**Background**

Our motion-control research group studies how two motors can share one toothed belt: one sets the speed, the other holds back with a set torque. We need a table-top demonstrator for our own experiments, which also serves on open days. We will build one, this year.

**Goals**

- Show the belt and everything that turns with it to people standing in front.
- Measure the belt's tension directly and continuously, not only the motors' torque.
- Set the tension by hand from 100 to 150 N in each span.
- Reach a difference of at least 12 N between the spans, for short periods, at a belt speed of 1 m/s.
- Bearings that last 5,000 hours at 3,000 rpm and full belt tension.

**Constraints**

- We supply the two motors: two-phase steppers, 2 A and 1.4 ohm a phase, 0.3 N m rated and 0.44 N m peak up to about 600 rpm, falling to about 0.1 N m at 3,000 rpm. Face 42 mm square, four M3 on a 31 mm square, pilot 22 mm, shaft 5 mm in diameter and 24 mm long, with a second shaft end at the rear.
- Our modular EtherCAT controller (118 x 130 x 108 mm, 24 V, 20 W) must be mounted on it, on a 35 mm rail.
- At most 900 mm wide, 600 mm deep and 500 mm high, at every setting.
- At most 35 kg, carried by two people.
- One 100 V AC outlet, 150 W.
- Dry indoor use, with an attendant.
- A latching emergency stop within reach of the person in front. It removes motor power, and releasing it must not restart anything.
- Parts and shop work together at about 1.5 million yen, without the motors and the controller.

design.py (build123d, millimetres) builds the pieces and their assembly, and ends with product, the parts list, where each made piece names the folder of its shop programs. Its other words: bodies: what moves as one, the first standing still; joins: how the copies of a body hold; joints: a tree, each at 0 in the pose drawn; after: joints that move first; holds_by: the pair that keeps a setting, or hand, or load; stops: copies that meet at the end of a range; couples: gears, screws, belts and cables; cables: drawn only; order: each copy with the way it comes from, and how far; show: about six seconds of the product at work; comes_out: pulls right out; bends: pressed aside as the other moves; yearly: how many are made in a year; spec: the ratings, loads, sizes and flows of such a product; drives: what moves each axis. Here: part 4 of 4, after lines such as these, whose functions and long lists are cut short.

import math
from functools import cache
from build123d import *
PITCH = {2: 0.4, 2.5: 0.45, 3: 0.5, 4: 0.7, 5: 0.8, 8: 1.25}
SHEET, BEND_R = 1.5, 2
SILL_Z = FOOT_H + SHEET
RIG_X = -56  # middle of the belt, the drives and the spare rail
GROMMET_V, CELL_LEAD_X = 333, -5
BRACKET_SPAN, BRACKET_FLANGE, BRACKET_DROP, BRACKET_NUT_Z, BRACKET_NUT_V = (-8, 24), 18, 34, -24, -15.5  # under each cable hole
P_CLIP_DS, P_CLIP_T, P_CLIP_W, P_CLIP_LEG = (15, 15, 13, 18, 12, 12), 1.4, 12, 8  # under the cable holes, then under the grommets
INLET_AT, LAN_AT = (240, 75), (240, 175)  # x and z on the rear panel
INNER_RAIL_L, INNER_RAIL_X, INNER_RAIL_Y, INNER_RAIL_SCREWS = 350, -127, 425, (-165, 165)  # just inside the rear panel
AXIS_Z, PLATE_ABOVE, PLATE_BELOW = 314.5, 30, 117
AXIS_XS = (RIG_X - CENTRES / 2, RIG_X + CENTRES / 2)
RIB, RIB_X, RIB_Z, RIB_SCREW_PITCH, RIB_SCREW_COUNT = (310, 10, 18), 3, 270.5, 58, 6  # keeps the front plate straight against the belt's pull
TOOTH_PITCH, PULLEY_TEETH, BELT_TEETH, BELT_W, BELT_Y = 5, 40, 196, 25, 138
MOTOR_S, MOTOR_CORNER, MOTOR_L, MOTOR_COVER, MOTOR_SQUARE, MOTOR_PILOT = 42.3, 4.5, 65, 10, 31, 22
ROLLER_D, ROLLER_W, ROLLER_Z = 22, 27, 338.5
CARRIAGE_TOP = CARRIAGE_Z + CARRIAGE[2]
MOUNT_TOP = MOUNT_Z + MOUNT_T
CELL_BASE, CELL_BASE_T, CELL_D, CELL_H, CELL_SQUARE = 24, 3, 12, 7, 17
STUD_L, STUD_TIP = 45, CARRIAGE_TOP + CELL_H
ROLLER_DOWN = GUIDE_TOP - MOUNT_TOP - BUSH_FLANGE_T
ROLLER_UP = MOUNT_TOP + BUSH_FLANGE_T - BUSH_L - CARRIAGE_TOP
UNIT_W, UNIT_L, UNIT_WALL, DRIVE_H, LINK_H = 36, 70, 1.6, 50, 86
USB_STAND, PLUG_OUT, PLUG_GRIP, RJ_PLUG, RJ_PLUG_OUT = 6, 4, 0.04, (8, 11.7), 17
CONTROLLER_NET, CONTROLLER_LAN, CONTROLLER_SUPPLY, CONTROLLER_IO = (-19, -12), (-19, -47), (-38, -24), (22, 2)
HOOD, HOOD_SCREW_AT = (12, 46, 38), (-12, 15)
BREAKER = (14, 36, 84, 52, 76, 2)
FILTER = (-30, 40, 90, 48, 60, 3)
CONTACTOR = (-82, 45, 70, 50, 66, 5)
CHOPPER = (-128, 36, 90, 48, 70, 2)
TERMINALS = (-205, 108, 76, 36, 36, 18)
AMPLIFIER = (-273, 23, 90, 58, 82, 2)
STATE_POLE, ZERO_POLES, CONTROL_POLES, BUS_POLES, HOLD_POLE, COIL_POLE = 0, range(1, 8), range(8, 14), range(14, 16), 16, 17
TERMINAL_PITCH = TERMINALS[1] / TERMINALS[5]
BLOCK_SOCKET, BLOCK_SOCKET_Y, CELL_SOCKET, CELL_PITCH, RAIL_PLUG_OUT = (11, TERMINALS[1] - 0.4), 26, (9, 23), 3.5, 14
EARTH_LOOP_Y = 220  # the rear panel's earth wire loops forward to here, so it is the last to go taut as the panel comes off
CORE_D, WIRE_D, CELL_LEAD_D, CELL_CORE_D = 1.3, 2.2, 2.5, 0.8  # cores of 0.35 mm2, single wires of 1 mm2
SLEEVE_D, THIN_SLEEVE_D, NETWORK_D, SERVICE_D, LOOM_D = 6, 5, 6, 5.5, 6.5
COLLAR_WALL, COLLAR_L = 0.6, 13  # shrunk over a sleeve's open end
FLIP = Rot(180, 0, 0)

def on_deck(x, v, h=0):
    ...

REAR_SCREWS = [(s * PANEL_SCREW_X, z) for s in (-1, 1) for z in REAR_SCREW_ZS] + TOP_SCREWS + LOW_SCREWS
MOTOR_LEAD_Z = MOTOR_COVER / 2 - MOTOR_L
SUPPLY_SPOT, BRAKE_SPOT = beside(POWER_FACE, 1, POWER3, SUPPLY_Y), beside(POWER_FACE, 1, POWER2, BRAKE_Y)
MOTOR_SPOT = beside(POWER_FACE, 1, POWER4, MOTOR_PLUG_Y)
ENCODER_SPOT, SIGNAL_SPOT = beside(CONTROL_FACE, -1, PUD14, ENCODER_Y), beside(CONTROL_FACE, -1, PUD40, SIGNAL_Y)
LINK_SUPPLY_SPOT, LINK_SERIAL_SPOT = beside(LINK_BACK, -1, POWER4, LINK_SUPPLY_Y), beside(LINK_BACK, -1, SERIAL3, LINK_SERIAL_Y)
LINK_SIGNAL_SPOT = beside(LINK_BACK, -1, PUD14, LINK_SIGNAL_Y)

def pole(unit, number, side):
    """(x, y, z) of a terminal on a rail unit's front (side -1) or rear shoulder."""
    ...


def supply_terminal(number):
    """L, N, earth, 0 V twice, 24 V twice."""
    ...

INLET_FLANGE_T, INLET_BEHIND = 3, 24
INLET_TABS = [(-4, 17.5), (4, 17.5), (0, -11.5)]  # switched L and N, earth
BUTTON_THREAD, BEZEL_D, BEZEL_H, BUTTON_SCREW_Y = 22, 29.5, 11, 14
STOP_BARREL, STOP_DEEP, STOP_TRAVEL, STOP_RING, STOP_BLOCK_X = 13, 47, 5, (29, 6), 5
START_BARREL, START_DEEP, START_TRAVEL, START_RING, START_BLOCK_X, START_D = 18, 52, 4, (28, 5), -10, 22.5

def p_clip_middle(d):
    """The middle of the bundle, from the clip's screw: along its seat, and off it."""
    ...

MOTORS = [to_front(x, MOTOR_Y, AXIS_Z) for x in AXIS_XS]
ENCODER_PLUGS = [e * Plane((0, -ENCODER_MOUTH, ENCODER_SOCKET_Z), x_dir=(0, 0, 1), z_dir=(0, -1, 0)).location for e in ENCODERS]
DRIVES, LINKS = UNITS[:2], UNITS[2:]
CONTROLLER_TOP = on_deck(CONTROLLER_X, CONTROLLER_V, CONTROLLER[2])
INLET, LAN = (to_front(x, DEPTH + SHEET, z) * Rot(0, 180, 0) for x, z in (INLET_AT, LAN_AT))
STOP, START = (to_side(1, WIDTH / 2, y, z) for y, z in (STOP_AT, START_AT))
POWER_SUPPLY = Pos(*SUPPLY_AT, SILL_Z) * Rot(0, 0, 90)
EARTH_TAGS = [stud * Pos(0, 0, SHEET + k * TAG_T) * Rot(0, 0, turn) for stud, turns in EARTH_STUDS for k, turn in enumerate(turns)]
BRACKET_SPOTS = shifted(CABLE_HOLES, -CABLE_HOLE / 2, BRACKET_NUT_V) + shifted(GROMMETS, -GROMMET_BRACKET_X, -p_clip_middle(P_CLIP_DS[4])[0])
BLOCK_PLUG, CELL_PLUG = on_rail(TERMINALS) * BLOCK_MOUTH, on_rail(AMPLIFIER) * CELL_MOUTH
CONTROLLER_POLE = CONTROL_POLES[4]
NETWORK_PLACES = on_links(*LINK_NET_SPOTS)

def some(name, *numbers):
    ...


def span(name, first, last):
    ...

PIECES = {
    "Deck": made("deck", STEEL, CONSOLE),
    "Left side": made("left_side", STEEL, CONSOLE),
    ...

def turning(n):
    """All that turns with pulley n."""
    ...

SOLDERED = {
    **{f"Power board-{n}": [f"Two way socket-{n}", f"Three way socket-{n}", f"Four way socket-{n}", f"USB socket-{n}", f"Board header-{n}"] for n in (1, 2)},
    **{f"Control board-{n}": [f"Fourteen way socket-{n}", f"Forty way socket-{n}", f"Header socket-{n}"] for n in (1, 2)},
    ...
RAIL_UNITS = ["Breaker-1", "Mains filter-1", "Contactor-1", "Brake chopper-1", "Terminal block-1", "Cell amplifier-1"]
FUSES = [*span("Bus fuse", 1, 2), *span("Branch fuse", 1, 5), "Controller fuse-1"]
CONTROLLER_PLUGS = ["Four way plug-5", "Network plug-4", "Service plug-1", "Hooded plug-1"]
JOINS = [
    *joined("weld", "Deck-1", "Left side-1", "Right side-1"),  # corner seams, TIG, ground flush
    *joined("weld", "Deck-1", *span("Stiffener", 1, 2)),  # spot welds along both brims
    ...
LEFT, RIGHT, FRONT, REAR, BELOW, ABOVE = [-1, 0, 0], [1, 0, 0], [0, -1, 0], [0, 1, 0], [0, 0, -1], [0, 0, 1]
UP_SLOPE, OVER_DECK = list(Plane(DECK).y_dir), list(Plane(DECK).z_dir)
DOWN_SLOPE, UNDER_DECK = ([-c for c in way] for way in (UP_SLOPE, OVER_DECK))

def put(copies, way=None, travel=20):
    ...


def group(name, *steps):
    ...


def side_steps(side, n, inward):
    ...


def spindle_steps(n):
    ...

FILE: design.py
def axis_steps(n):
    a, b, four = 2 * n - 1, 2 * n, (4 * n - 3, 4 * n)
    return [
        put(span("Motor post", *four), REAR), put(span("Post screw", *four), FRONT), put(f"Coupling-{n}", REAR, 45), put(f"Coupling guard-{n}", REAR, 55),
        group(f"encoder board {n}", put(f"Encoder board-{n}"), put(SOLDERED[f"Encoder board-{n}"], REAR)),
        group(f"motor {n}", put([f"Motor {part}-{n}" for part in ("covers", "stator", "winding", "rotor")] + some("Motor bearing", a, b)),
              put(f"Code disc-{n}", REAR), put(f"Disc screw-{n}", ABOVE), put(f"@encoder board {n}", REAR), put(some("Encoder screw", a, b), REAR), put(f"Encoder cap-{n}", REAR, 30), put(some("Cap screw", a, b), REAR, 30),
              put(f"Motor plate-{n}", FRONT, 30), put(span("Motor screw", *four), FRONT), put(f"Fourteen way plug-{n + 4}", BELOW)),
        put(f"@motor {n}", REAR, 30), put(some("Motor plate screw", 4 * n - 1, 4 * n), REAR), put(some("Coupling screw", a, b), ABOVE, 30),
        put(f"Coupling mirror-{n}", ABOVE, 30), put(some("Motor plate screw", 4 * n - 3, 4 * n - 2), REAR),  # the mirror would shut the coupling's screws out
        put([f"Pulley-{n}", *some("Pulley flange", a, b)], FRONT, 35), put(f"End washer-{n}", FRONT), put(f"End screw-{n}", FRONT),
    ]


def closing_steps(name, case, n, *more):
    """Unit n: its boards slide up into the case, and the base closes it."""
    return [group(name, put(case), put(f"@{name} boards", UNDER_DECK, 90), *more, put(f"Unit base-{n}", UNDER_DECK),
                  put(some("Case screw", 4 * n - 3, 4 * n - 2), DOWN_SLOPE, 10), put(some("Case screw", 4 * n - 1, 4 * n), UP_SLOPE, 10)),
            put(f"@{name}", OVER_DECK)]


def drive_steps(n):
    return [group(f"control board {n}", put(f"Control board-{n}"), put(SOLDERED[f"Control board-{n}"], LEFT)),
            group(f"drive {n} boards", put(f"Power board-{n}"), put(SOLDERED[f"Power board-{n}"], RIGHT), put(f"@control board {n}", RIGHT)),
            *closing_steps(f"drive {n}", f"Drive case-{n}", n)]


def link_steps(n):
    parts = SOLDERED[f"Link board-{n}"]
    return [group(f"link {n} boards", put(f"Link board-{n}"), put(parts[:4], RIGHT), put(parts[4:], LEFT)),
            *closing_steps(f"link {n}", f"Link case-{n}", n + 2, put(span("Standoff screw", 3 * n - 2, 3 * n), LEFT, 10))]


# The console is coated once it is welded, with its earth studs masked.
# The screws of motors, posts, pulleys, code discs and carriage go in with thread locker.
ORDER = [
    put("Deck-1"), put(span("Deck nut", 1, 12) + span("Frame nut", 1, 4), UNDER_DECK, 8), put(span("Sill nut", 1, 2), ABOVE, 8), put(span("Ridge nut", 1, 2), FRONT, 8),
    put("Earth stud-3", BELOW), put(span("Stiffener", 1, 2), UNDER_DECK),
    *[step for n in range(1, 7) for step in (group(f"bracket {n}", put(f"Clip bracket-{n}"), put(f"Bracket nut-{n}", LEFT, 8)), put(f"@bracket {n}", UNDER_DECK))],

    side_steps("left side", 1, RIGHT), put("@left side", LEFT, 30), side_steps("right side", 2, LEFT), put("@right side", RIGHT, 30),
    *[step for n, way in enumerate((LEFT, LEFT, RIGHT, RIGHT), 1) for step in (
        group(f"handle {n}", put(f"Handle-{n}"), put(some("Handle foot", 2 * n - 1, 2 * n), [-c for c in way], 10)), put(f"@handle {n}", way), put(span("Handle screw", 4 * n - 3, 4 * n), way))],
    put([*span("Grommet", 1, 2), "Small grommet-1"], OVER_DECK, 12),  # each is folded to pass its hole
    *[put(copy, ABOVE) for copy in ("Earth tag-4", "Earth tag-5", "Earth washer-3", "Earth nut-3")],
    *[step for name in ("Stop button", "Start button") for step in (
        put([f"{name} body-1", f"{name} head-1"], RIGHT, 25), put(f"{name} ring-1", LEFT), put(f"{name} contacts-1", LEFT))],
    group("belt frame",
          put("Front plate-1"), put("Back rib-1", REAR), put(span("Rib screw", 1, RIB_SCREW_COUNT), REAR, 30),
          put(span("Guard post", 1, 2), FRONT), put(span("Guard post screw", 1, 2), REAR, 25),
          put("Guide key-1", REAR), put("Joint plate-1", REAR), *spindle_steps(1), *spindle_steps(2),
          put("Short plate-1", FRONT, 55),  # the housing's spigot centres it on the joint plate before any screw holds it
          put(["Left cheek-1", "Right cheek-1"], REAR), put(span("Cheek screw", 1, 6), FRONT, 25), put(span("Housing screw", 1, 8), REAR),
          put("Cheek shoe-1", RIGHT), put(span("Shoe screw", 1, 2), RIGHT, 35),
          put(["Tension lug-1", "Tension block-1"], REAR), put(span("Block screw", 1, 4), REAR, 25),
          group("jack", put("Jack screw-1"), put("Jack nut-1", LEFT, 45)), put("@jack", RIGHT, 45),
          put("Frame base-1", UNDER_DECK), put(span("Base screw", 1, 2), UNDER_DECK),
          *axis_steps(1), *axis_steps(2),
          {"put": ["Belt-1"], "in_place": "wound"},  # it is endless, and slides on from the front with the right pulley while the take-up is slack
          group("roller", put("Roller-1"), put(["Roller bearing outer-2", "Roller bearing inner-2"], REAR, 10), put("Roller sleeve-1", FRONT),
                put(["Roller bearing outer-1", "Roller bearing inner-1"], FRONT, 10)),
          group("fork", put("Roller fork-1"), put("@roller", BELOW, 30), put("Roller spacer-1", BELOW), put("Roller pin-1", FRONT, 50), put("Roller nut-1", REAR, 12)),
          group("carriage", put("Carriage-1"), put(span("Guide shaft", 1, 4), ABOVE), put(span("Guide screw", 1, 4), BELOW),
                put("@fork", BELOW), put(span("Fork screw", 1, 2), ABOVE), put("Load cell-1", ABOVE), put(span("Cell screw", 1, 4), ABOVE)),
          group("roller mount", put("Top plate-1"), put(span("Ball bush", 1, 4), ABOVE), put(span("Bush screw", 1, 8), ABOVE), put("@carriage", BELOW, 30),
                put(span("Stop washer", 1, 4), ABOVE), put(span("Stop screw", 1, 4), ABOVE), put("Upright-1", BELOW), put(span("Top plate screw", 1, 2), ABOVE)),
          put("@roller mount", ABOVE, 80), put(span("Upright screw", 1, 4), REAR, 25), put("Setting stud-1", ABOVE, 40), put("Lock nut-1", ABOVE),
          # The roller is set to its depth while the belt is slack. Only then is the belt jacked taut, with the left unit's six screws snug; they are drawn tight last.
          put(span("Joint washer", 1, 4), REAR), put(span("Joint screw", 1, 4), REAR), put(span("Take-up washer", 1, 2), OVER_DECK), put(span("Take-up screw", 1, 2), OVER_DECK, 25),
          put("Belt guard-1", FRONT, 60), put(span("Guard screw", 1, 2), FRONT)),
    put("@belt frame", OVER_DECK, 30), put(span("Frame screw", 1, 4), OVER_DECK),
    put(["Rail-1", "Controller rail-1"], OVER_DECK), put(span("Rail screw", 1, 4), OVER_DECK),
    *drive_steps(1), *drive_steps(2), *link_steps(1), *link_steps(2), put(span("Unit washer", 1, 8), OVER_DECK), put(span("Unit screw", 1, 8), OVER_DECK),
    put("End clamp-3", RIGHT, 140), put(["Controller-1", "Controller fittings-1"], RIGHT, 135), put("End clamp-4", RIGHT),
    put([*span("Three way plug", 1, 2), *span("Serial plug", 1, 2), *span("Four way plug", 1, 4), *span("Fourteen way plug", 1, 4), *span("Forty way plug", 1, 2),
         *span("Network plug", 1, 3), *CONTROLLER_PLUGS], OVER_DECK),
    put([*span("Drive cable clip", 1, 2), "Left link cable clip-1", "Right link cable clip-1", *span("Motor cable clip", 1, 2)], UNDER_DECK),
    put(span("Clip washer", 1, 6), RIGHT, 10), put(span("Clip screw", 1, 6), RIGHT, 10),
    {"put": ["Cell lead tie-1"], "in_place": "tied"},
    # The bottom is wired on the bench; only two plugs and its earth wire join it to the deck.
    group("bottom", put("Bottom panel-1"), put(span("Rail nut", 1, 2) + span("Earth stud", 1, 2), BELOW), put(span("Flange nut", 1, 2), FRONT, 8), put(["Power supply-1", "Inner rail-1"], ABOVE),
          put(span("Supply washer", 1, 4), BELOW, 10), put(span("Supply screw", 1, 4), BELOW, 10), put(span("Inner rail screw", 1, 2), ABOVE),
          *[put(unit, LEFT, INNER_RAIL_L) for unit in ("End clamp-2", *RAIL_UNITS, "End clamp-1")], put(FUSES, ABOVE, 10),
          *[put(copies, ABOVE) for copies in ("Earth tag-1", "Earth washer-1", "Earth nut-1")]),
    put("@bottom", BELOW, 100), put(span("Bottom screw", 1, 4), BELOW, 10), put(span("Foot", 1, 4), BELOW, 10), put(span("Foot screw", 1, 4), BELOW),
    put(["Deck plug-1", "Cell plug-1"], ABOVE, 10),  # through the open rear
    group("rear", put("Rear panel-1"), put(["Earth stud-4", "Mains inlet-1", "Network coupler-1"], REAR, 40), put(span("Inlet screw", 1, 2), REAR), put(span("Inlet nut", 1, 2), FRONT),
          *[put(copy, FRONT) for copy in ("Earth tag-6", "Earth tag-7", "Earth washer-4", "Earth nut-4")],
          put("Service plug-2", FRONT)),
    # With the rear panel lying behind the console, its earth wire and the deck's go through the open rear onto their stud in the bottom.
    *[{"put": [copy], "path": [[0, 0, 40], [0, 150, 0]]} for copy in ("Earth tag-2", "Earth tag-3", "Earth washer-2", "Earth nut-2")],
    put("@rear", REAR, 70), put(span("Rear screw", 1, len(REAR_SCREWS)), REAR, 10),
]

# ================================================================ Wiring
# Rails:
#   100 V AC, 2 A: inlet with switch and T 3.15 A fuse, breaker, filter, power supply. Earth runs from the inlet to studs in both panels and in the deck,
#     and on to the power supply, the filter and the controller. The inlet's wires are pushed on its tabs, and have slack to lay the rear panel down.
#   24 V control, 1.6 A: power supply, terminal block, amplifier. Each branch to the deck has a fuse of its own: T 1 A for each drive's logic,
#     each link unit and the stop circuit, T 2 A for the controller.
#   24 V motor bus, 2 x 2 A: power supply, two poles of the contactor in series, then a T 3.15 A fuse for each drive's bridges.
#     The brake chopper hangs on the drives' side of the contactor: it holds the bus under 27 V, and takes the belt's 18 J after a stop too.
#   5 V and 3.3 V, under 0.4 A: made on each control board and link board; the 5 V feeds the encoders.
# Motor n (2 A a phase, 4.5 A peak): the two bridges of power board n, by its motor cable. It has no holding brake, so the drive's socket for one is empty.
# Encoder n: the line receiver of control board n, by its encoder cable, which also reads the motor's corrections from the encoder board.
# Drive n: step, direction, enable, alarm and an RS-485 pair from link unit n, by its signal cable. The pair carries mode and torque to the drive,
#   and current and position back: one drive sets the speed, and the other holds back with a set torque.
# Link units: EtherCAT slaves in a line from the controller, by the blue network cables; they also share a serial line.
# Load cell: the amplifier, by its own lead; the amplifier's output and the contactor's state reach the controller by the two black looms.
# Stop button: both its contacts lie in series with the contactor's coil, so it cuts the motor bus; the controller sees that, and brakes both motors
#   into the chopper. The start button pulls the contactor in, and its last pole holds it there, so nothing starts again by itself. There is no fan.
SLEEVE = "#2a2b2e rubber"
INSULATION = {
    "k": "black plastic", "w": "white plastic", "r": "#c8304a plastic", "g": "#1f9a5a plastic", "y": "#d8c030 plastic", "o": "#e08a2a plastic",
    "b": "#3050b0 plastic", "n": "#6b4226 plastic",
}
UP = Vector(0, 0, 1)


def cable(d, finish, *corners, radius=60, carried=0):
    """Straight runs between the corners, each rounded as widely as its runs allow; the first points may ride on the carriage."""
    corners = [Vector(corner) for corner in corners]
    runs = [b - a for a, b in zip(corners, corners[1:])]
    ways = [run.normalized() for run in runs]
    turns = [0, *(math.tan(math.radians(a.get_angle(b)) / 2) + 1e-6 for a, b in zip(ways, ways[1:])), 0]
    room = [run.length / (a + b + 1e-6) for run, a, b in zip(runs, turns, turns[1:])]
    through = [(corners[0], ways[0])]
    for k in range(1, len(runs)):
        r = min(radius, room[k - 1], room[k])
        before, after = ways[k - 1], ways[k]
        through.append((corners[k] - before * r * turns[k], before))
        if turns[k] > 0.6:
            through.append((corners[k] + (after - before).normalized() * r * (math.hypot(1, turns[k]) - 1), (before + after).normalized()))
        through.append((corners[k] + after * r * turns[k], after))
    through.append((corners[-1], ways[-1]))
    kept = through[:1] + [b for a, b in zip(through, through[1:]) if (b[0] - a[0]).length > 0.3]
    return {"d": d, "finish": finish, "through": [
        ["carriage" if k < carried else "frame", [round(c, 2) for c in point], [round(c, 3) for c in way]] for k, (point, way) in enumerate(kept)]}


def over_deck(*points):
    return [on_deck(*point).position for point in points]


def pins(plug, rows, ways, pitch, first=0, count=None, out=PLUG_OUT):
    """The mouths of a plug's contacts, each with the way in which its wire leaves."""
    spots = sorted((spot.position for spot in GridLocations(pitch, pitch, rows, ways).local_locations), key=lambda p: (-p.Y, p.X))
    return [((plug * Pos(spot.X, spot.Y, out - 1)).position, Plane(plug).z_dir) for spot in spots[first:][:count]]


BLOCK_PINS = pins(BLOCK_PLUG, 1, TERMINALS[5], TERMINAL_PITCH, out=RAIL_PLUG_OUT)
CELL_PINS = pins(CELL_PLUG, 1, 6, CELL_PITCH, out=RAIL_PLUG_OUT)  # from the rear: the output, then the load cell


def screw_at(unit, number, side):
    return Vector(unit[0], INNER_RAIL_Y, SILL_Z - 1) + Vector(pole(unit, number, side))


def to_deck_plug(x, colours, *poles):
    """The last run of a sleeve, over the wires of the rail, and its cores down to the poles."""
    return [(x, 330, 140), (x, 400, 140)], ([BLOCK_PINS[k] for k in poles], colours, 50)


def clipped(n, d, angle):
    """The way down through clip n, for a sleeve that lies against it at the angle."""
    (along, off), r = p_clip_middle(P_CLIP_DS[n]), (P_CLIP_DS[n] - d) / 2
    x = BRACKET_SPOTS[n][0] + off + r * math.cos(math.radians(angle))
    v = BRACKET_SPOTS[n][1] + along + r * math.sin(math.radians(angle))
    return [(x, v, BRACKET_NUT_Z - SHEET + s * P_CLIP_W) for s in (1, -1)]


def collar(sleeve, end):
    """Shrunk over the sleeve's start (0) or end (-1)."""
    (_, a, ahead), (_, b, onward) = sleeve["through"][-2:] if end else sleeve["through"][:2]
    path = Edge.make_spline([a, b], tangents=[ahead, onward])
    share = min(1, COLLAR_L / path.length)
    return {**sleeve, "d": sleeve["d"] + 2 * COLLAR_WALL, "through": [
        ["frame", [round(c, 2) for c in path @ f], [round(c, 3) for c in path % f]] for f in ((1 - share, 1) if end else (0, share))]}


def harness(way, start, end=None, d=SLEEVE_D, finish=SLEEVE, core=CORE_D, carried=0, collars=()):
    """A sleeve along its way, and at each open end the cores: (contacts, colours, how far they rise)."""
    sleeve = cable(d, finish, *way, carried=carried)
    cables = [sleeve, *[collar(sleeve, at) for at in collars]]
    for cores, mouth, inside in ((start, way[0], way[1]), (end, way[-1], way[-2])):
        if cores:
            contacts, colours, rise = cores
            face = Plane(Vector(mouth), z_dir=Vector(mouth) - Vector(inside))
            for k, ((at, out), colour) in enumerate(zip(contacts, colours)):
                x, y = ((d - core) / 2.4 * f(2 * math.pi * k / len(colours)) for f in (math.cos, math.sin))
                lead = min(18, 0.4 * (at - face.origin).length)
                cables.append(cable(core, INSULATION[colour], at, at + out * rise, face.from_local_coords((x, y, lead)), face.from_local_coords((x, y, 0))))
    return cables


def wire(colour, start, end, height, lane):
    """A single wire between two screws that face up; it runs along the rail at the height, where y is the lane."""
    a, b = start, end
    along = [(a.X, lane, height), (b.X, lane, height)] if abs(a.X - b.X) > 15 else [((a.X + b.X) / 2, lane, height)]
    return cable(WIRE_D, INSULATION[colour], a, risen(a, height), *along, risen(b, height), b, radius=15)


def supply_screw(number):
    return (POWER_SUPPLY * Pos(*supply_terminal(number))).position


def tag_end(number, out=0):
    return (EARTH_TAGS[number] * Pos(17 + out, 0, 2.15)).position


def inlet_tab(number, out=0):
    return (INLET * Pos(*INLET_TABS[number], -INLET_BEHIND - 8 - out)).position


def stop_screw(block, side, out=0):
    return (STOP * Pos(block * STOP_BLOCK_X, side * BUTTON_SCREW_Y, -STOP_DEEP - out)).position


def start_screw(side, out=0):
    return (START * Pos(START_BLOCK_X, side * BUTTON_SCREW_Y, -START_DEEP - out)).position


def risen(point, z):
    return Vector(point.X, point.Y, z)


FRONT_LANE, REAR_LANE = INNER_RAIL_Y - 62, INNER_RAIL_Y + 62


def mains_wires():
    cables = []
    for k, colour in enumerate("kw"):
        into = screw_at(BREAKER, k, 1)
        cables += [
            cable(WIRE_D, INSULATION[colour], inlet_tab(k), inlet_tab(k, 150 - 20 * k), (120, 330 + 20 * k, 136 - 12 * k), risen(into, 136 - 12 * k), into, radius=30),
            wire(colour, screw_at(BREAKER, k, -1), screw_at(FILTER, k, -1), 76 + 4 * k, FRONT_LANE + 8),
            wire(colour, screw_at(FILTER, k, 1), supply_screw(k), 76 + 4 * k, REAR_LANE),
        ]
    return cables + [
        cable(WIRE_D, INSULATION["g"], inlet_tab(2), inlet_tab(2, 20), (280, 460, 100), tag_end(5, 35), tag_end(5), radius=15),
        cable(WIRE_D, INSULATION["g"], tag_end(6), tag_end(6, 9), (316, EARTH_LOOP_Y, 60), (312, EARTH_LOOP_Y, 20), tag_end(1, 50), tag_end(1), radius=15),
        cable(WIRE_D, INSULATION["g"], tag_end(2), tag_end(2, 60), (260, 40, 16), tag_end(3, 30), tag_end(3), radius=15),
        cable(WIRE_D, INSULATION["g"], supply_screw(2), risen(supply_screw(2), 56), (165, 430, 56), tag_end(0, 25), tag_end(0), radius=15),
        wire("g", screw_at(FILTER, 2, 1), supply_screw(2), 84, REAR_LANE),
    ]


def supply_wires():
    """The 24 V wires along the inner rail. The contactor's pole 0 is its coil, 1 and 2 switch the bus, 3 reports and 4 holds"""
    block = [screw_at(TERMINALS, k, -1) for k in range(TERMINALS[5])]
    front, rear = ([screw_at(CONTACTOR, k, side) for k in range(CONTACTOR[5])] for side in (-1, 1))
    in_front = [
        ("r", block[BUS_POLES[0]], screw_at(CHOPPER, 0, -1)), ("y", block[HOLD_POLE], front[4]), ("y", front[4], front[3]), ("r", front[1], block[BUS_POLES[1]]),
        ("b", front[0], block[ZERO_POLES[4]]), ("b", block[ZERO_POLES[3]], screw_at(CHOPPER, 1, -1)),
        ("b", block[ZERO_POLES[0]], screw_at(AMPLIFIER, 1, -1)), ("r", block[CONTROL_POLES[0]], screw_at(AMPLIFIER, 0, -1)),
        ("y", block[COIL_POLE], rear[0]), ("y", rear[3], block[STATE_POLE]),
        ("r", supply_screw(6), front[2]), ("r", supply_screw(5), block[CONTROL_POLES[-1]]),
        ("b", supply_screw(4), block[ZERO_POLES[-1]]), ("b", supply_screw(3), block[ZERO_POLES[-2]]),
    ]
    return [wire(*ends, 72 + 4 * k, FRONT_LANE) for k, ends in enumerate(in_front)] + [
        wire("r", rear[2], rear[1], 74, REAR_LANE - 10), wire("y", rear[4], rear[0], 80, REAR_LANE - 10)]


def button_cable():
    """24 V through both stop contacts to the start button; from either side of that one, a core goes back to the contactor"""
    last, cores = to_deck_plug(-150, "ryo", CONTROL_POLES[-1], HOLD_POLE, COIL_POLE)
    screws = [(at, Vector(LEFT)) for at in (stop_screw(-1, -1), start_screw(1), start_screw(-1))]
    return [
        *harness([(235, 170, 50), (190, 240, 50), (-150, 270, 120), *last], (screws, "ryo", 25), cores, d=THIN_SLEEVE_D),
        cable(CORE_D, INSULATION["y"], stop_screw(-1, 1), stop_screw(-1, 1, 18), stop_screw(1, -1, 18), stop_screw(1, -1)),
        cable(CORE_D, INSULATION["y"], stop_screw(1, 1), stop_screw(1, 1, 25), start_screw(1, 15), start_screw(1)),
    ]


# Where the sleeves run, as (x, v, h) on the deck: from the open end down through the hole and its clip.
DRIVE_SLEEVES = [
    {"encoder": [(-127, 93, 35), (-126, 87, 4), *clipped(0, SLEEVE_D, 60), (-130, 83, -70)],
     "supply": [(-136, 81, 46), (-134, 82, 8), *clipped(0, SLEEVE_D, 150), (-139, 81, -96)],
     "signal": [(-130, 70, 39), (-127, 75, 4), *clipped(0, SLEEVE_D, 330), (-126, 72, -72)],
     "motor": [(-138, 57, 41), (-133, 68, 8), *clipped(0, SLEEVE_D, 240), (-140, 68, -56)]},
    {"encoder": [(27, 85, 44), (9, 85, 4), *clipped(1, SLEEVE_D, 45), (4, 83, -58)],
     "supply": [(22, 96, 33), (3, 87, 2), *clipped(1, SLEEVE_D, 135), (-7, 82, -96)],
     "signal": [(27, 74, 41), (0, 75, -1), *clipped(1, SLEEVE_D, 225), (-5, 71, -86)],
     "motor": [(27, 64, 38), (7, 70, 4), *clipped(1, SLEEVE_D, 315), (5, 72, -60)]},
]
LINK_SLEEVES = [
    {"supply": [(224, 187, 105), (246, 194, 102), (244, 224, 56), (215, 234, 16), (205, 235, -2), *clipped(2, THIN_SLEEVE_D, 0), (209, 243, -108)],
     "serial": [(187, 196, 72), (186, 220, 44), (197, 230, 14), *clipped(2, THIN_SLEEVE_D, 180), (195, 234, -60), (198, 226, -80)],
     "signal": [(207, 204, 92), (209, 223, 70), (208, 226, 10), *clipped(2, SLEEVE_D, 270), (200, 229, -62)]},
    {"supply": [(267, 182, 102), (246, 200, 92), (258, 226, 44), (284, 233, 18), *clipped(3, THIN_SLEEVE_D, 163), (280, 240, -58)],
     "serial": [(272, 192, 94), (264, 212, 72), (286, 226, 30), *clipped(3, THIN_SLEEVE_D, 214), (282, 231, -72)],
     "signal": [(286, 204, 92), (292, 220, 66), (295, 224, 10), *clipped(3, SLEEVE_D, 277), (289, 227, -66)]},
]


def drive_cables(n):
    """Motor, encoder, supply and signal cable of drive n, counted from 0."""
    x, sleeves, top = AXIS_XS[n], DRIVE_SLEEVES[n], DRIVES[n] * Pos(0, 0, DRIVE_H)
    outlet, socket = (MOTORS[n] * Pos(0, -MOTOR_S / 2 - 2.5, MOTOR_LEAD_Z)).position, (ENCODER_PLUGS[n] * Pos(0, 0, PLUG_OUT)).position

    def up_to(end, name, side):
        above, below = clipped(4 + n, SLEEVE_D, 90 * side)
        under = (below[0], below[1], -62 - 4 * side)
        return [*over_deck(*sleeves[name], (x - 10 - 8 * side, 250, under[2]), under, below, above, (x - 2, above[1], 4)), end - UP * 14, end]

    last, cores = to_deck_plug(-226 + 12 * n, "rwk", BUS_POLES[n], CONTROL_POLES[n], ZERO_POLES[1 + n])
    feed = [*over_deck(*sleeves["supply"]), (-150 + 110 * n, 150, 76), (last[0][0], 230 + 20 * n, 110), *last]
    signal = over_deck(*sleeves["signal"], (120, 110 - 20 * n, -72 - 14 * n), *reversed(LINK_SLEEVES[n]["signal"]))
    signal_pins = pins(top * Pos(*SIGNAL_SPOT), 2, 20, 2, 0, 10), pins(LINKS[n] * Pos(*LINK_SIGNAL_SPOT, LINK_H), 2, 7, 2, 0, 10)
    supply_pins = pins(top * Pos(*SUPPLY_SPOT), 1, 3, 2.5)  # from the rear: motor bus, 24 V control, 0 V
    return [
        *harness(up_to(outlet, "motor", -1), (pins(top * Pos(*MOTOR_SPOT), 1, 4, 2.5), "gwrk", 11), collars=[0]),
        *harness(up_to(socket, "encoder", 1), (pins(top * Pos(*ENCODER_SPOT), 2, 7, 2, 0, 8), "yogwrknb", 9), collars=[0]),
        *harness(feed, (supply_pins, "rwk", 13), cores, collars=[0]),
        *harness(signal, *[(contacts, "ygoywrnogk", rise) for contacts, rise in zip(signal_pins, (11, 10))], collars=[0, -1]),
    ]


def link_cables():
    tops = [link * Pos(0, 0, LINK_H) for link in LINKS]
    serial = over_deck(*LINK_SLEEVES[0]["serial"], (236, 220, -88), *reversed(LINK_SLEEVES[1]["serial"]))
    cables = harness(serial, *[(pins(top * Pos(*LINK_SERIAL_SPOT), 1, 3, 2), "kry", 9) for top in tops], d=THIN_SLEEVE_D, collars=[0, -1])
    for n, top in enumerate(tops):
        around = over_deck((200, 262, -62)) if n else []
        last, cores = to_deck_plug(-202 + 12 * n, "rwg", CONTROL_POLES[2 + n], ZERO_POLES[3 + n], ZERO_POLES[5])
        feed = [*over_deck(*LINK_SLEEVES[n]["supply"]), *around, (60, 240 + 14 * n, 126 + 10 * n), (last[0][0], 264 + 14 * n, 134), *last]
        cables += harness(feed, (pins(top * Pos(*LINK_SUPPLY_SPOT), 1, 4, 2.5, 1), "rwg", 16), cores, d=THIN_SLEEVE_D, collars=[0])
    return cables


def boot(plug, out=0):
    return (plug * Pos(0, 0, RJ_PLUG_OUT + out)).position


def controller_cables():
    net, service, hood = (CONTROLLER_TOP * Pos(*spot) for spot in (CONTROLLER_NET, CONTROLLER_LAN, CONTROLLER_IO))
    first, second, third = NETWORK_PLACES[1:]
    coupler = LAN * Pos(0, 0, -30) * FLIP
    contacts = pins(CONTROLLER_TOP * Pos(*CONTROLLER_SUPPLY), 1, 4, 2.5)
    master = over_deck((236, 312, 156), (266, 287, 152), (290, 252, 118), (296, 248, 60), (303, 249, 10), (303, 249, -20), (306, 272, -60), (328, 214, -60), (310, 229, -20),
                       (310, 229, 10), (298, 212, 84), (307, 196, 124), (306, 162, 124))
    chain = over_deck((218, 160, 124), (256, 140, 122), (274, 120, 94), (266, 115, 48), (250, 154, 55), (256, 144, 108), (278, 134, 130), (305, 142, 126))
    lan = [*over_deck((235, 278, 149), (262, 249, 147), (280, 229, 116), (278, 234, 56), (288, 243, 16), *clipped(3, SERVICE_D, 108), (287, 244, -90)), (200, 310, 130), (LAN_AT[0], 370, LAN_AT[1])]
    feed_last, feed_cores = to_deck_plug(-176, "wk", CONTROLLER_POLE, ZERO_POLES[6])
    feed = [*over_deck((213, 282, 124), (208, 255, 119), (210, 242, 60), (204, 241, 8), *clipped(2, THIN_SLEEVE_D, 90), (199, 243, -72)), (40, 280, 150), (-176, 292, 140), *feed_last]
    state_last, state_cores = to_deck_plug(-246, "yk", STATE_POLE, ZERO_POLES[0])
    state = [(hood * Pos(0, -12, HOOD[2])).position, *over_deck((276, 313, 173), (283, 277, 162), (297, 249, 110), (305, 238, 50), (301, 234, 6), *clipped(3, LOOM_D, 345), (297, 236, -116)),
             (180, 270, 120), (60, 300, 162), (-246, 290, 160), *state_last]
    force = [(hood * Pos(0, -4, HOOD[2])).position, *over_deck((277, 321, 181), (289, 277, 170), (305, 252, 114), (310, 245, 50), (297, 243, 6), *clipped(3, LOOM_D, 50), (295, 243, -106)),
             (180, 282, 128), (60, 312, 170), (-262, 304, 170), (-262, 350, 160), (-262, 396, 160)]
    earth = over_deck((216, 304, 126), (234, 268, 133), (254, 248, 116), (254, 234, 60), (216, 243, 16), *clipped(2, WIRE_D, 45), (208, 244, -56), (170, 232, -120))
    return [
        cable(NETWORK_D, "#5560b8 rubber", boot(net), *master, boot(third)),
        cable(NETWORK_D, "#5560b8 rubber", boot(first), *chain, boot(second)),
        cable(SERVICE_D, "#6fa4e0 rubber", boot(service), *lan, boot(coupler, 40), boot(coupler)),
        *harness(state, None, state_cores, d=LOOM_D, finish="#1c1c1e rubber"),
        *harness(force, None, (CELL_PINS[:2], "wk", 30), d=LOOM_D, finish="#1c1c1e rubber"),
        *harness(feed, (contacts[2:], "wk", 12), feed_cores, d=THIN_SLEEVE_D, finish="#a9a9a6 rubber"),
        cable(WIRE_D, INSULATION["g"], contacts[0][0], *earth, (120, 60, 24), tag_end(4, 40), tag_end(4)),
    ]


def cell_lead():
    start = Vector(RIG_X, BELT_Y + CELL_D / 2 + 2, CARRIAGE_TOP + CELL_BASE_T + 1.4)
    through = over_deck(*[(CELL_LEAD_X, GROMMET_V, h) for h in (30, 0, -12, -44)])
    way = [start, start + Vector(0, 9, 0), (-46, 166, 380), (-28, 168, 368), (-15, 180, 347), (-8, 230, 300), *through, (-200, 350, 185), (-280, 350, 140), (-280, 390, 135)]
    return harness(way, None, (CELL_PINS[2:], "rkgw", 18), d=CELL_LEAD_D, finish="#1c1c1e rubber", core=CELL_CORE_D, carried=2)


CABLES = [*mains_wires(), *supply_wires(), *button_cable(), *drive_cables(0), *drive_cables(1), *link_cables(), *controller_cables(), *cell_lead()]

TURN = 360 / PITCH[8]  # degrees of the stud for each mm of the roller
NUT_BACK, SHOWN_PRESS = 6, 2
# With the roller at its depth the belt is jacked to 100 N a span, and the stud's further press raises that to 150.
BELT_TENSION, CELL_RATING = 150, 100  # newtons in each span, and on the load cell at most
product = {
    "name": "Two-motor belt tension demonstrator",
    "yearly": 1,
    "pieces": PIECES,
    # The left unit's take-up is set once by the jack screw and clamped by six screws; it counts as frame
    "bodies": {
        "frame": ["Deck-1"],
        "left pulley": turning(1),
        "right pulley": turning(2),
        "carriage": ["Carriage-1", "Load cell-1", "Roller fork-1", "Roller pin-1", "Roller nut-1", "Roller sleeve-1", "Roller spacer-1", *span("Roller bearing inner", 1, 2), *span("Fork screw", 1, 2),
                     *[copy for name in ("Guide shaft", "Guide screw", "Stop washer", "Stop screw", "Cell screw") for copy in span(name, 1, 4)]],
        "roller": ["Roller-1", *span("Roller bearing outer", 1, 2)],
        "stud": ["Setting stud-1"],
        "lock nut": ["Lock nut-1"],
        "stop button": ["Stop button head-1"],
        "start button": ["Start button head-1"],
    },
    "joins": JOINS,
    "joints": [
        {"name": "A1", "type": "hinge", "on": "frame", "moves": "left pulley", "at": [AXIS_XS[0], BELT_Y, AXIS_Z], "axis": REAR},
        {"name": "A2", "type": "hinge", "on": "frame", "moves": "right pulley", "at": [AXIS_XS[1], BELT_Y, AXIS_Z], "axis": REAR},
        {"name": "stud", "type": "screw", "on": "frame", "moves": "stud", "at": [RIG_X, BELT_Y, MOUNT_TOP], "axis": ABOVE, "pitch": PITCH[8],
         "range": [-ROLLER_DOWN * TURN, STUD_L * TURN], "comes_out": True, "holds_by": ["Lock nut-1", "Top plate-1"],
         "after": {"lock nut": NUT_BACK * TURN, "roller setting": -ROLLER_DOWN}},
        {"name": "lock nut", "type": "screw", "on": "stud", "moves": "lock nut", "at": [RIG_X, BELT_Y, MOUNT_TOP], "axis": ABOVE, "pitch": PITCH[8],
         "range": [0, (STUD_TIP + STUD_L - MOUNT_TOP + 1) * TURN], "comes_out": True, "holds_by": ["Lock nut-1", "Top plate-1"]},
        # The carriage floats: the taut belt lifts it until the load cell bears on the stud.
        {"name": "roller setting", "type": "slide", "on": "frame", "moves": "carriage", "at": [RIG_X, BELT_Y, MOUNT_TOP], "axis": ABOVE,
         "range": [-ROLLER_DOWN, ROLLER_UP], "holds_by": "load", "after": {"stud": ROLLER_UP * TURN}},
        {"name": "roller", "type": "hinge", "on": "carriage", "moves": "roller", "at": [RIG_X, BELT_Y, ROLLER_Z], "axis": REAR},
        {"name": "stop", "type": "slide", "on": "frame", "moves": "stop button", "at": list(STOP.position), "axis": LEFT, "range": [0, STOP_TRAVEL]},
        {"name": "start", "type": "slide", "on": "frame", "moves": "start button", "at": list(START.position), "axis": LEFT, "range": [0, START_TRAVEL]},
    ],
    "stops": [
        {"joint": "roller setting", "at": -ROLLER_DOWN, "between": ["Stop washer-1", "Ball bush-1"]},
        {"joint": "roller setting", "at": ROLLER_UP, "between": ["Carriage-1", "Ball bush-1"]},
    ],
    "couples": [
        {"follows": "A2", "drive": "A1", "between": ["Pulley-2", "Pulley-1"], "belt": "Belt-1"},
        # The roller runs on the belt's smooth back, which turns it the other way; the belt is not crossed
        {"follows": "roller", "drive": "A1", "between": ["Roller-1", "Pulley-1"], "belt": "Belt-1", "crossed": True},
    ],
    "bends": [["Belt-1", "Roller-1"]],
    # One motor pulls and the other holds back, each with 14 N at most in the open belt.
    # The torques hold to about 600 rpm and fall to about 0.1 at top speed
    "drives": [{"joint": f"A{n}", "by": [f"Motor stator-{n}", f"Motor rotor-{n}"], "rated": 0.3, "peak": 0.44, "speed": 18000, "brake": False} for n in (1, 2)],
    "cables": CABLES,
    "order": ORDER,
    "show": [
        {"move": {"A1": 720}, "seconds": 2, "steady": True},
        {"move": {"stud": -SHOWN_PRESS * TURN, "lock nut": SHOWN_PRESS * TURN, "roller setting": -SHOWN_PRESS}, "seconds": 1},
        {"move": {"A1": -360}, "seconds": 2},
        {"move": {"stud": 0, "lock nut": 0, "roller setting": 0, "A1": 0}, "seconds": 1},
    ],
    "spec": {"grams": 24400, "volts": 100, "watts": 150, "loads": [
        {"on": "Pulley-1", "newtons": 2 * BELT_TENSION, "way": RIGHT},
        {"on": "Pulley-2", "newtons": 2 * BELT_TENSION, "way": LEFT},
        {"on": "Roller-1", "newtons": CELL_RATING, "way": ABOVE},
    ]},
}
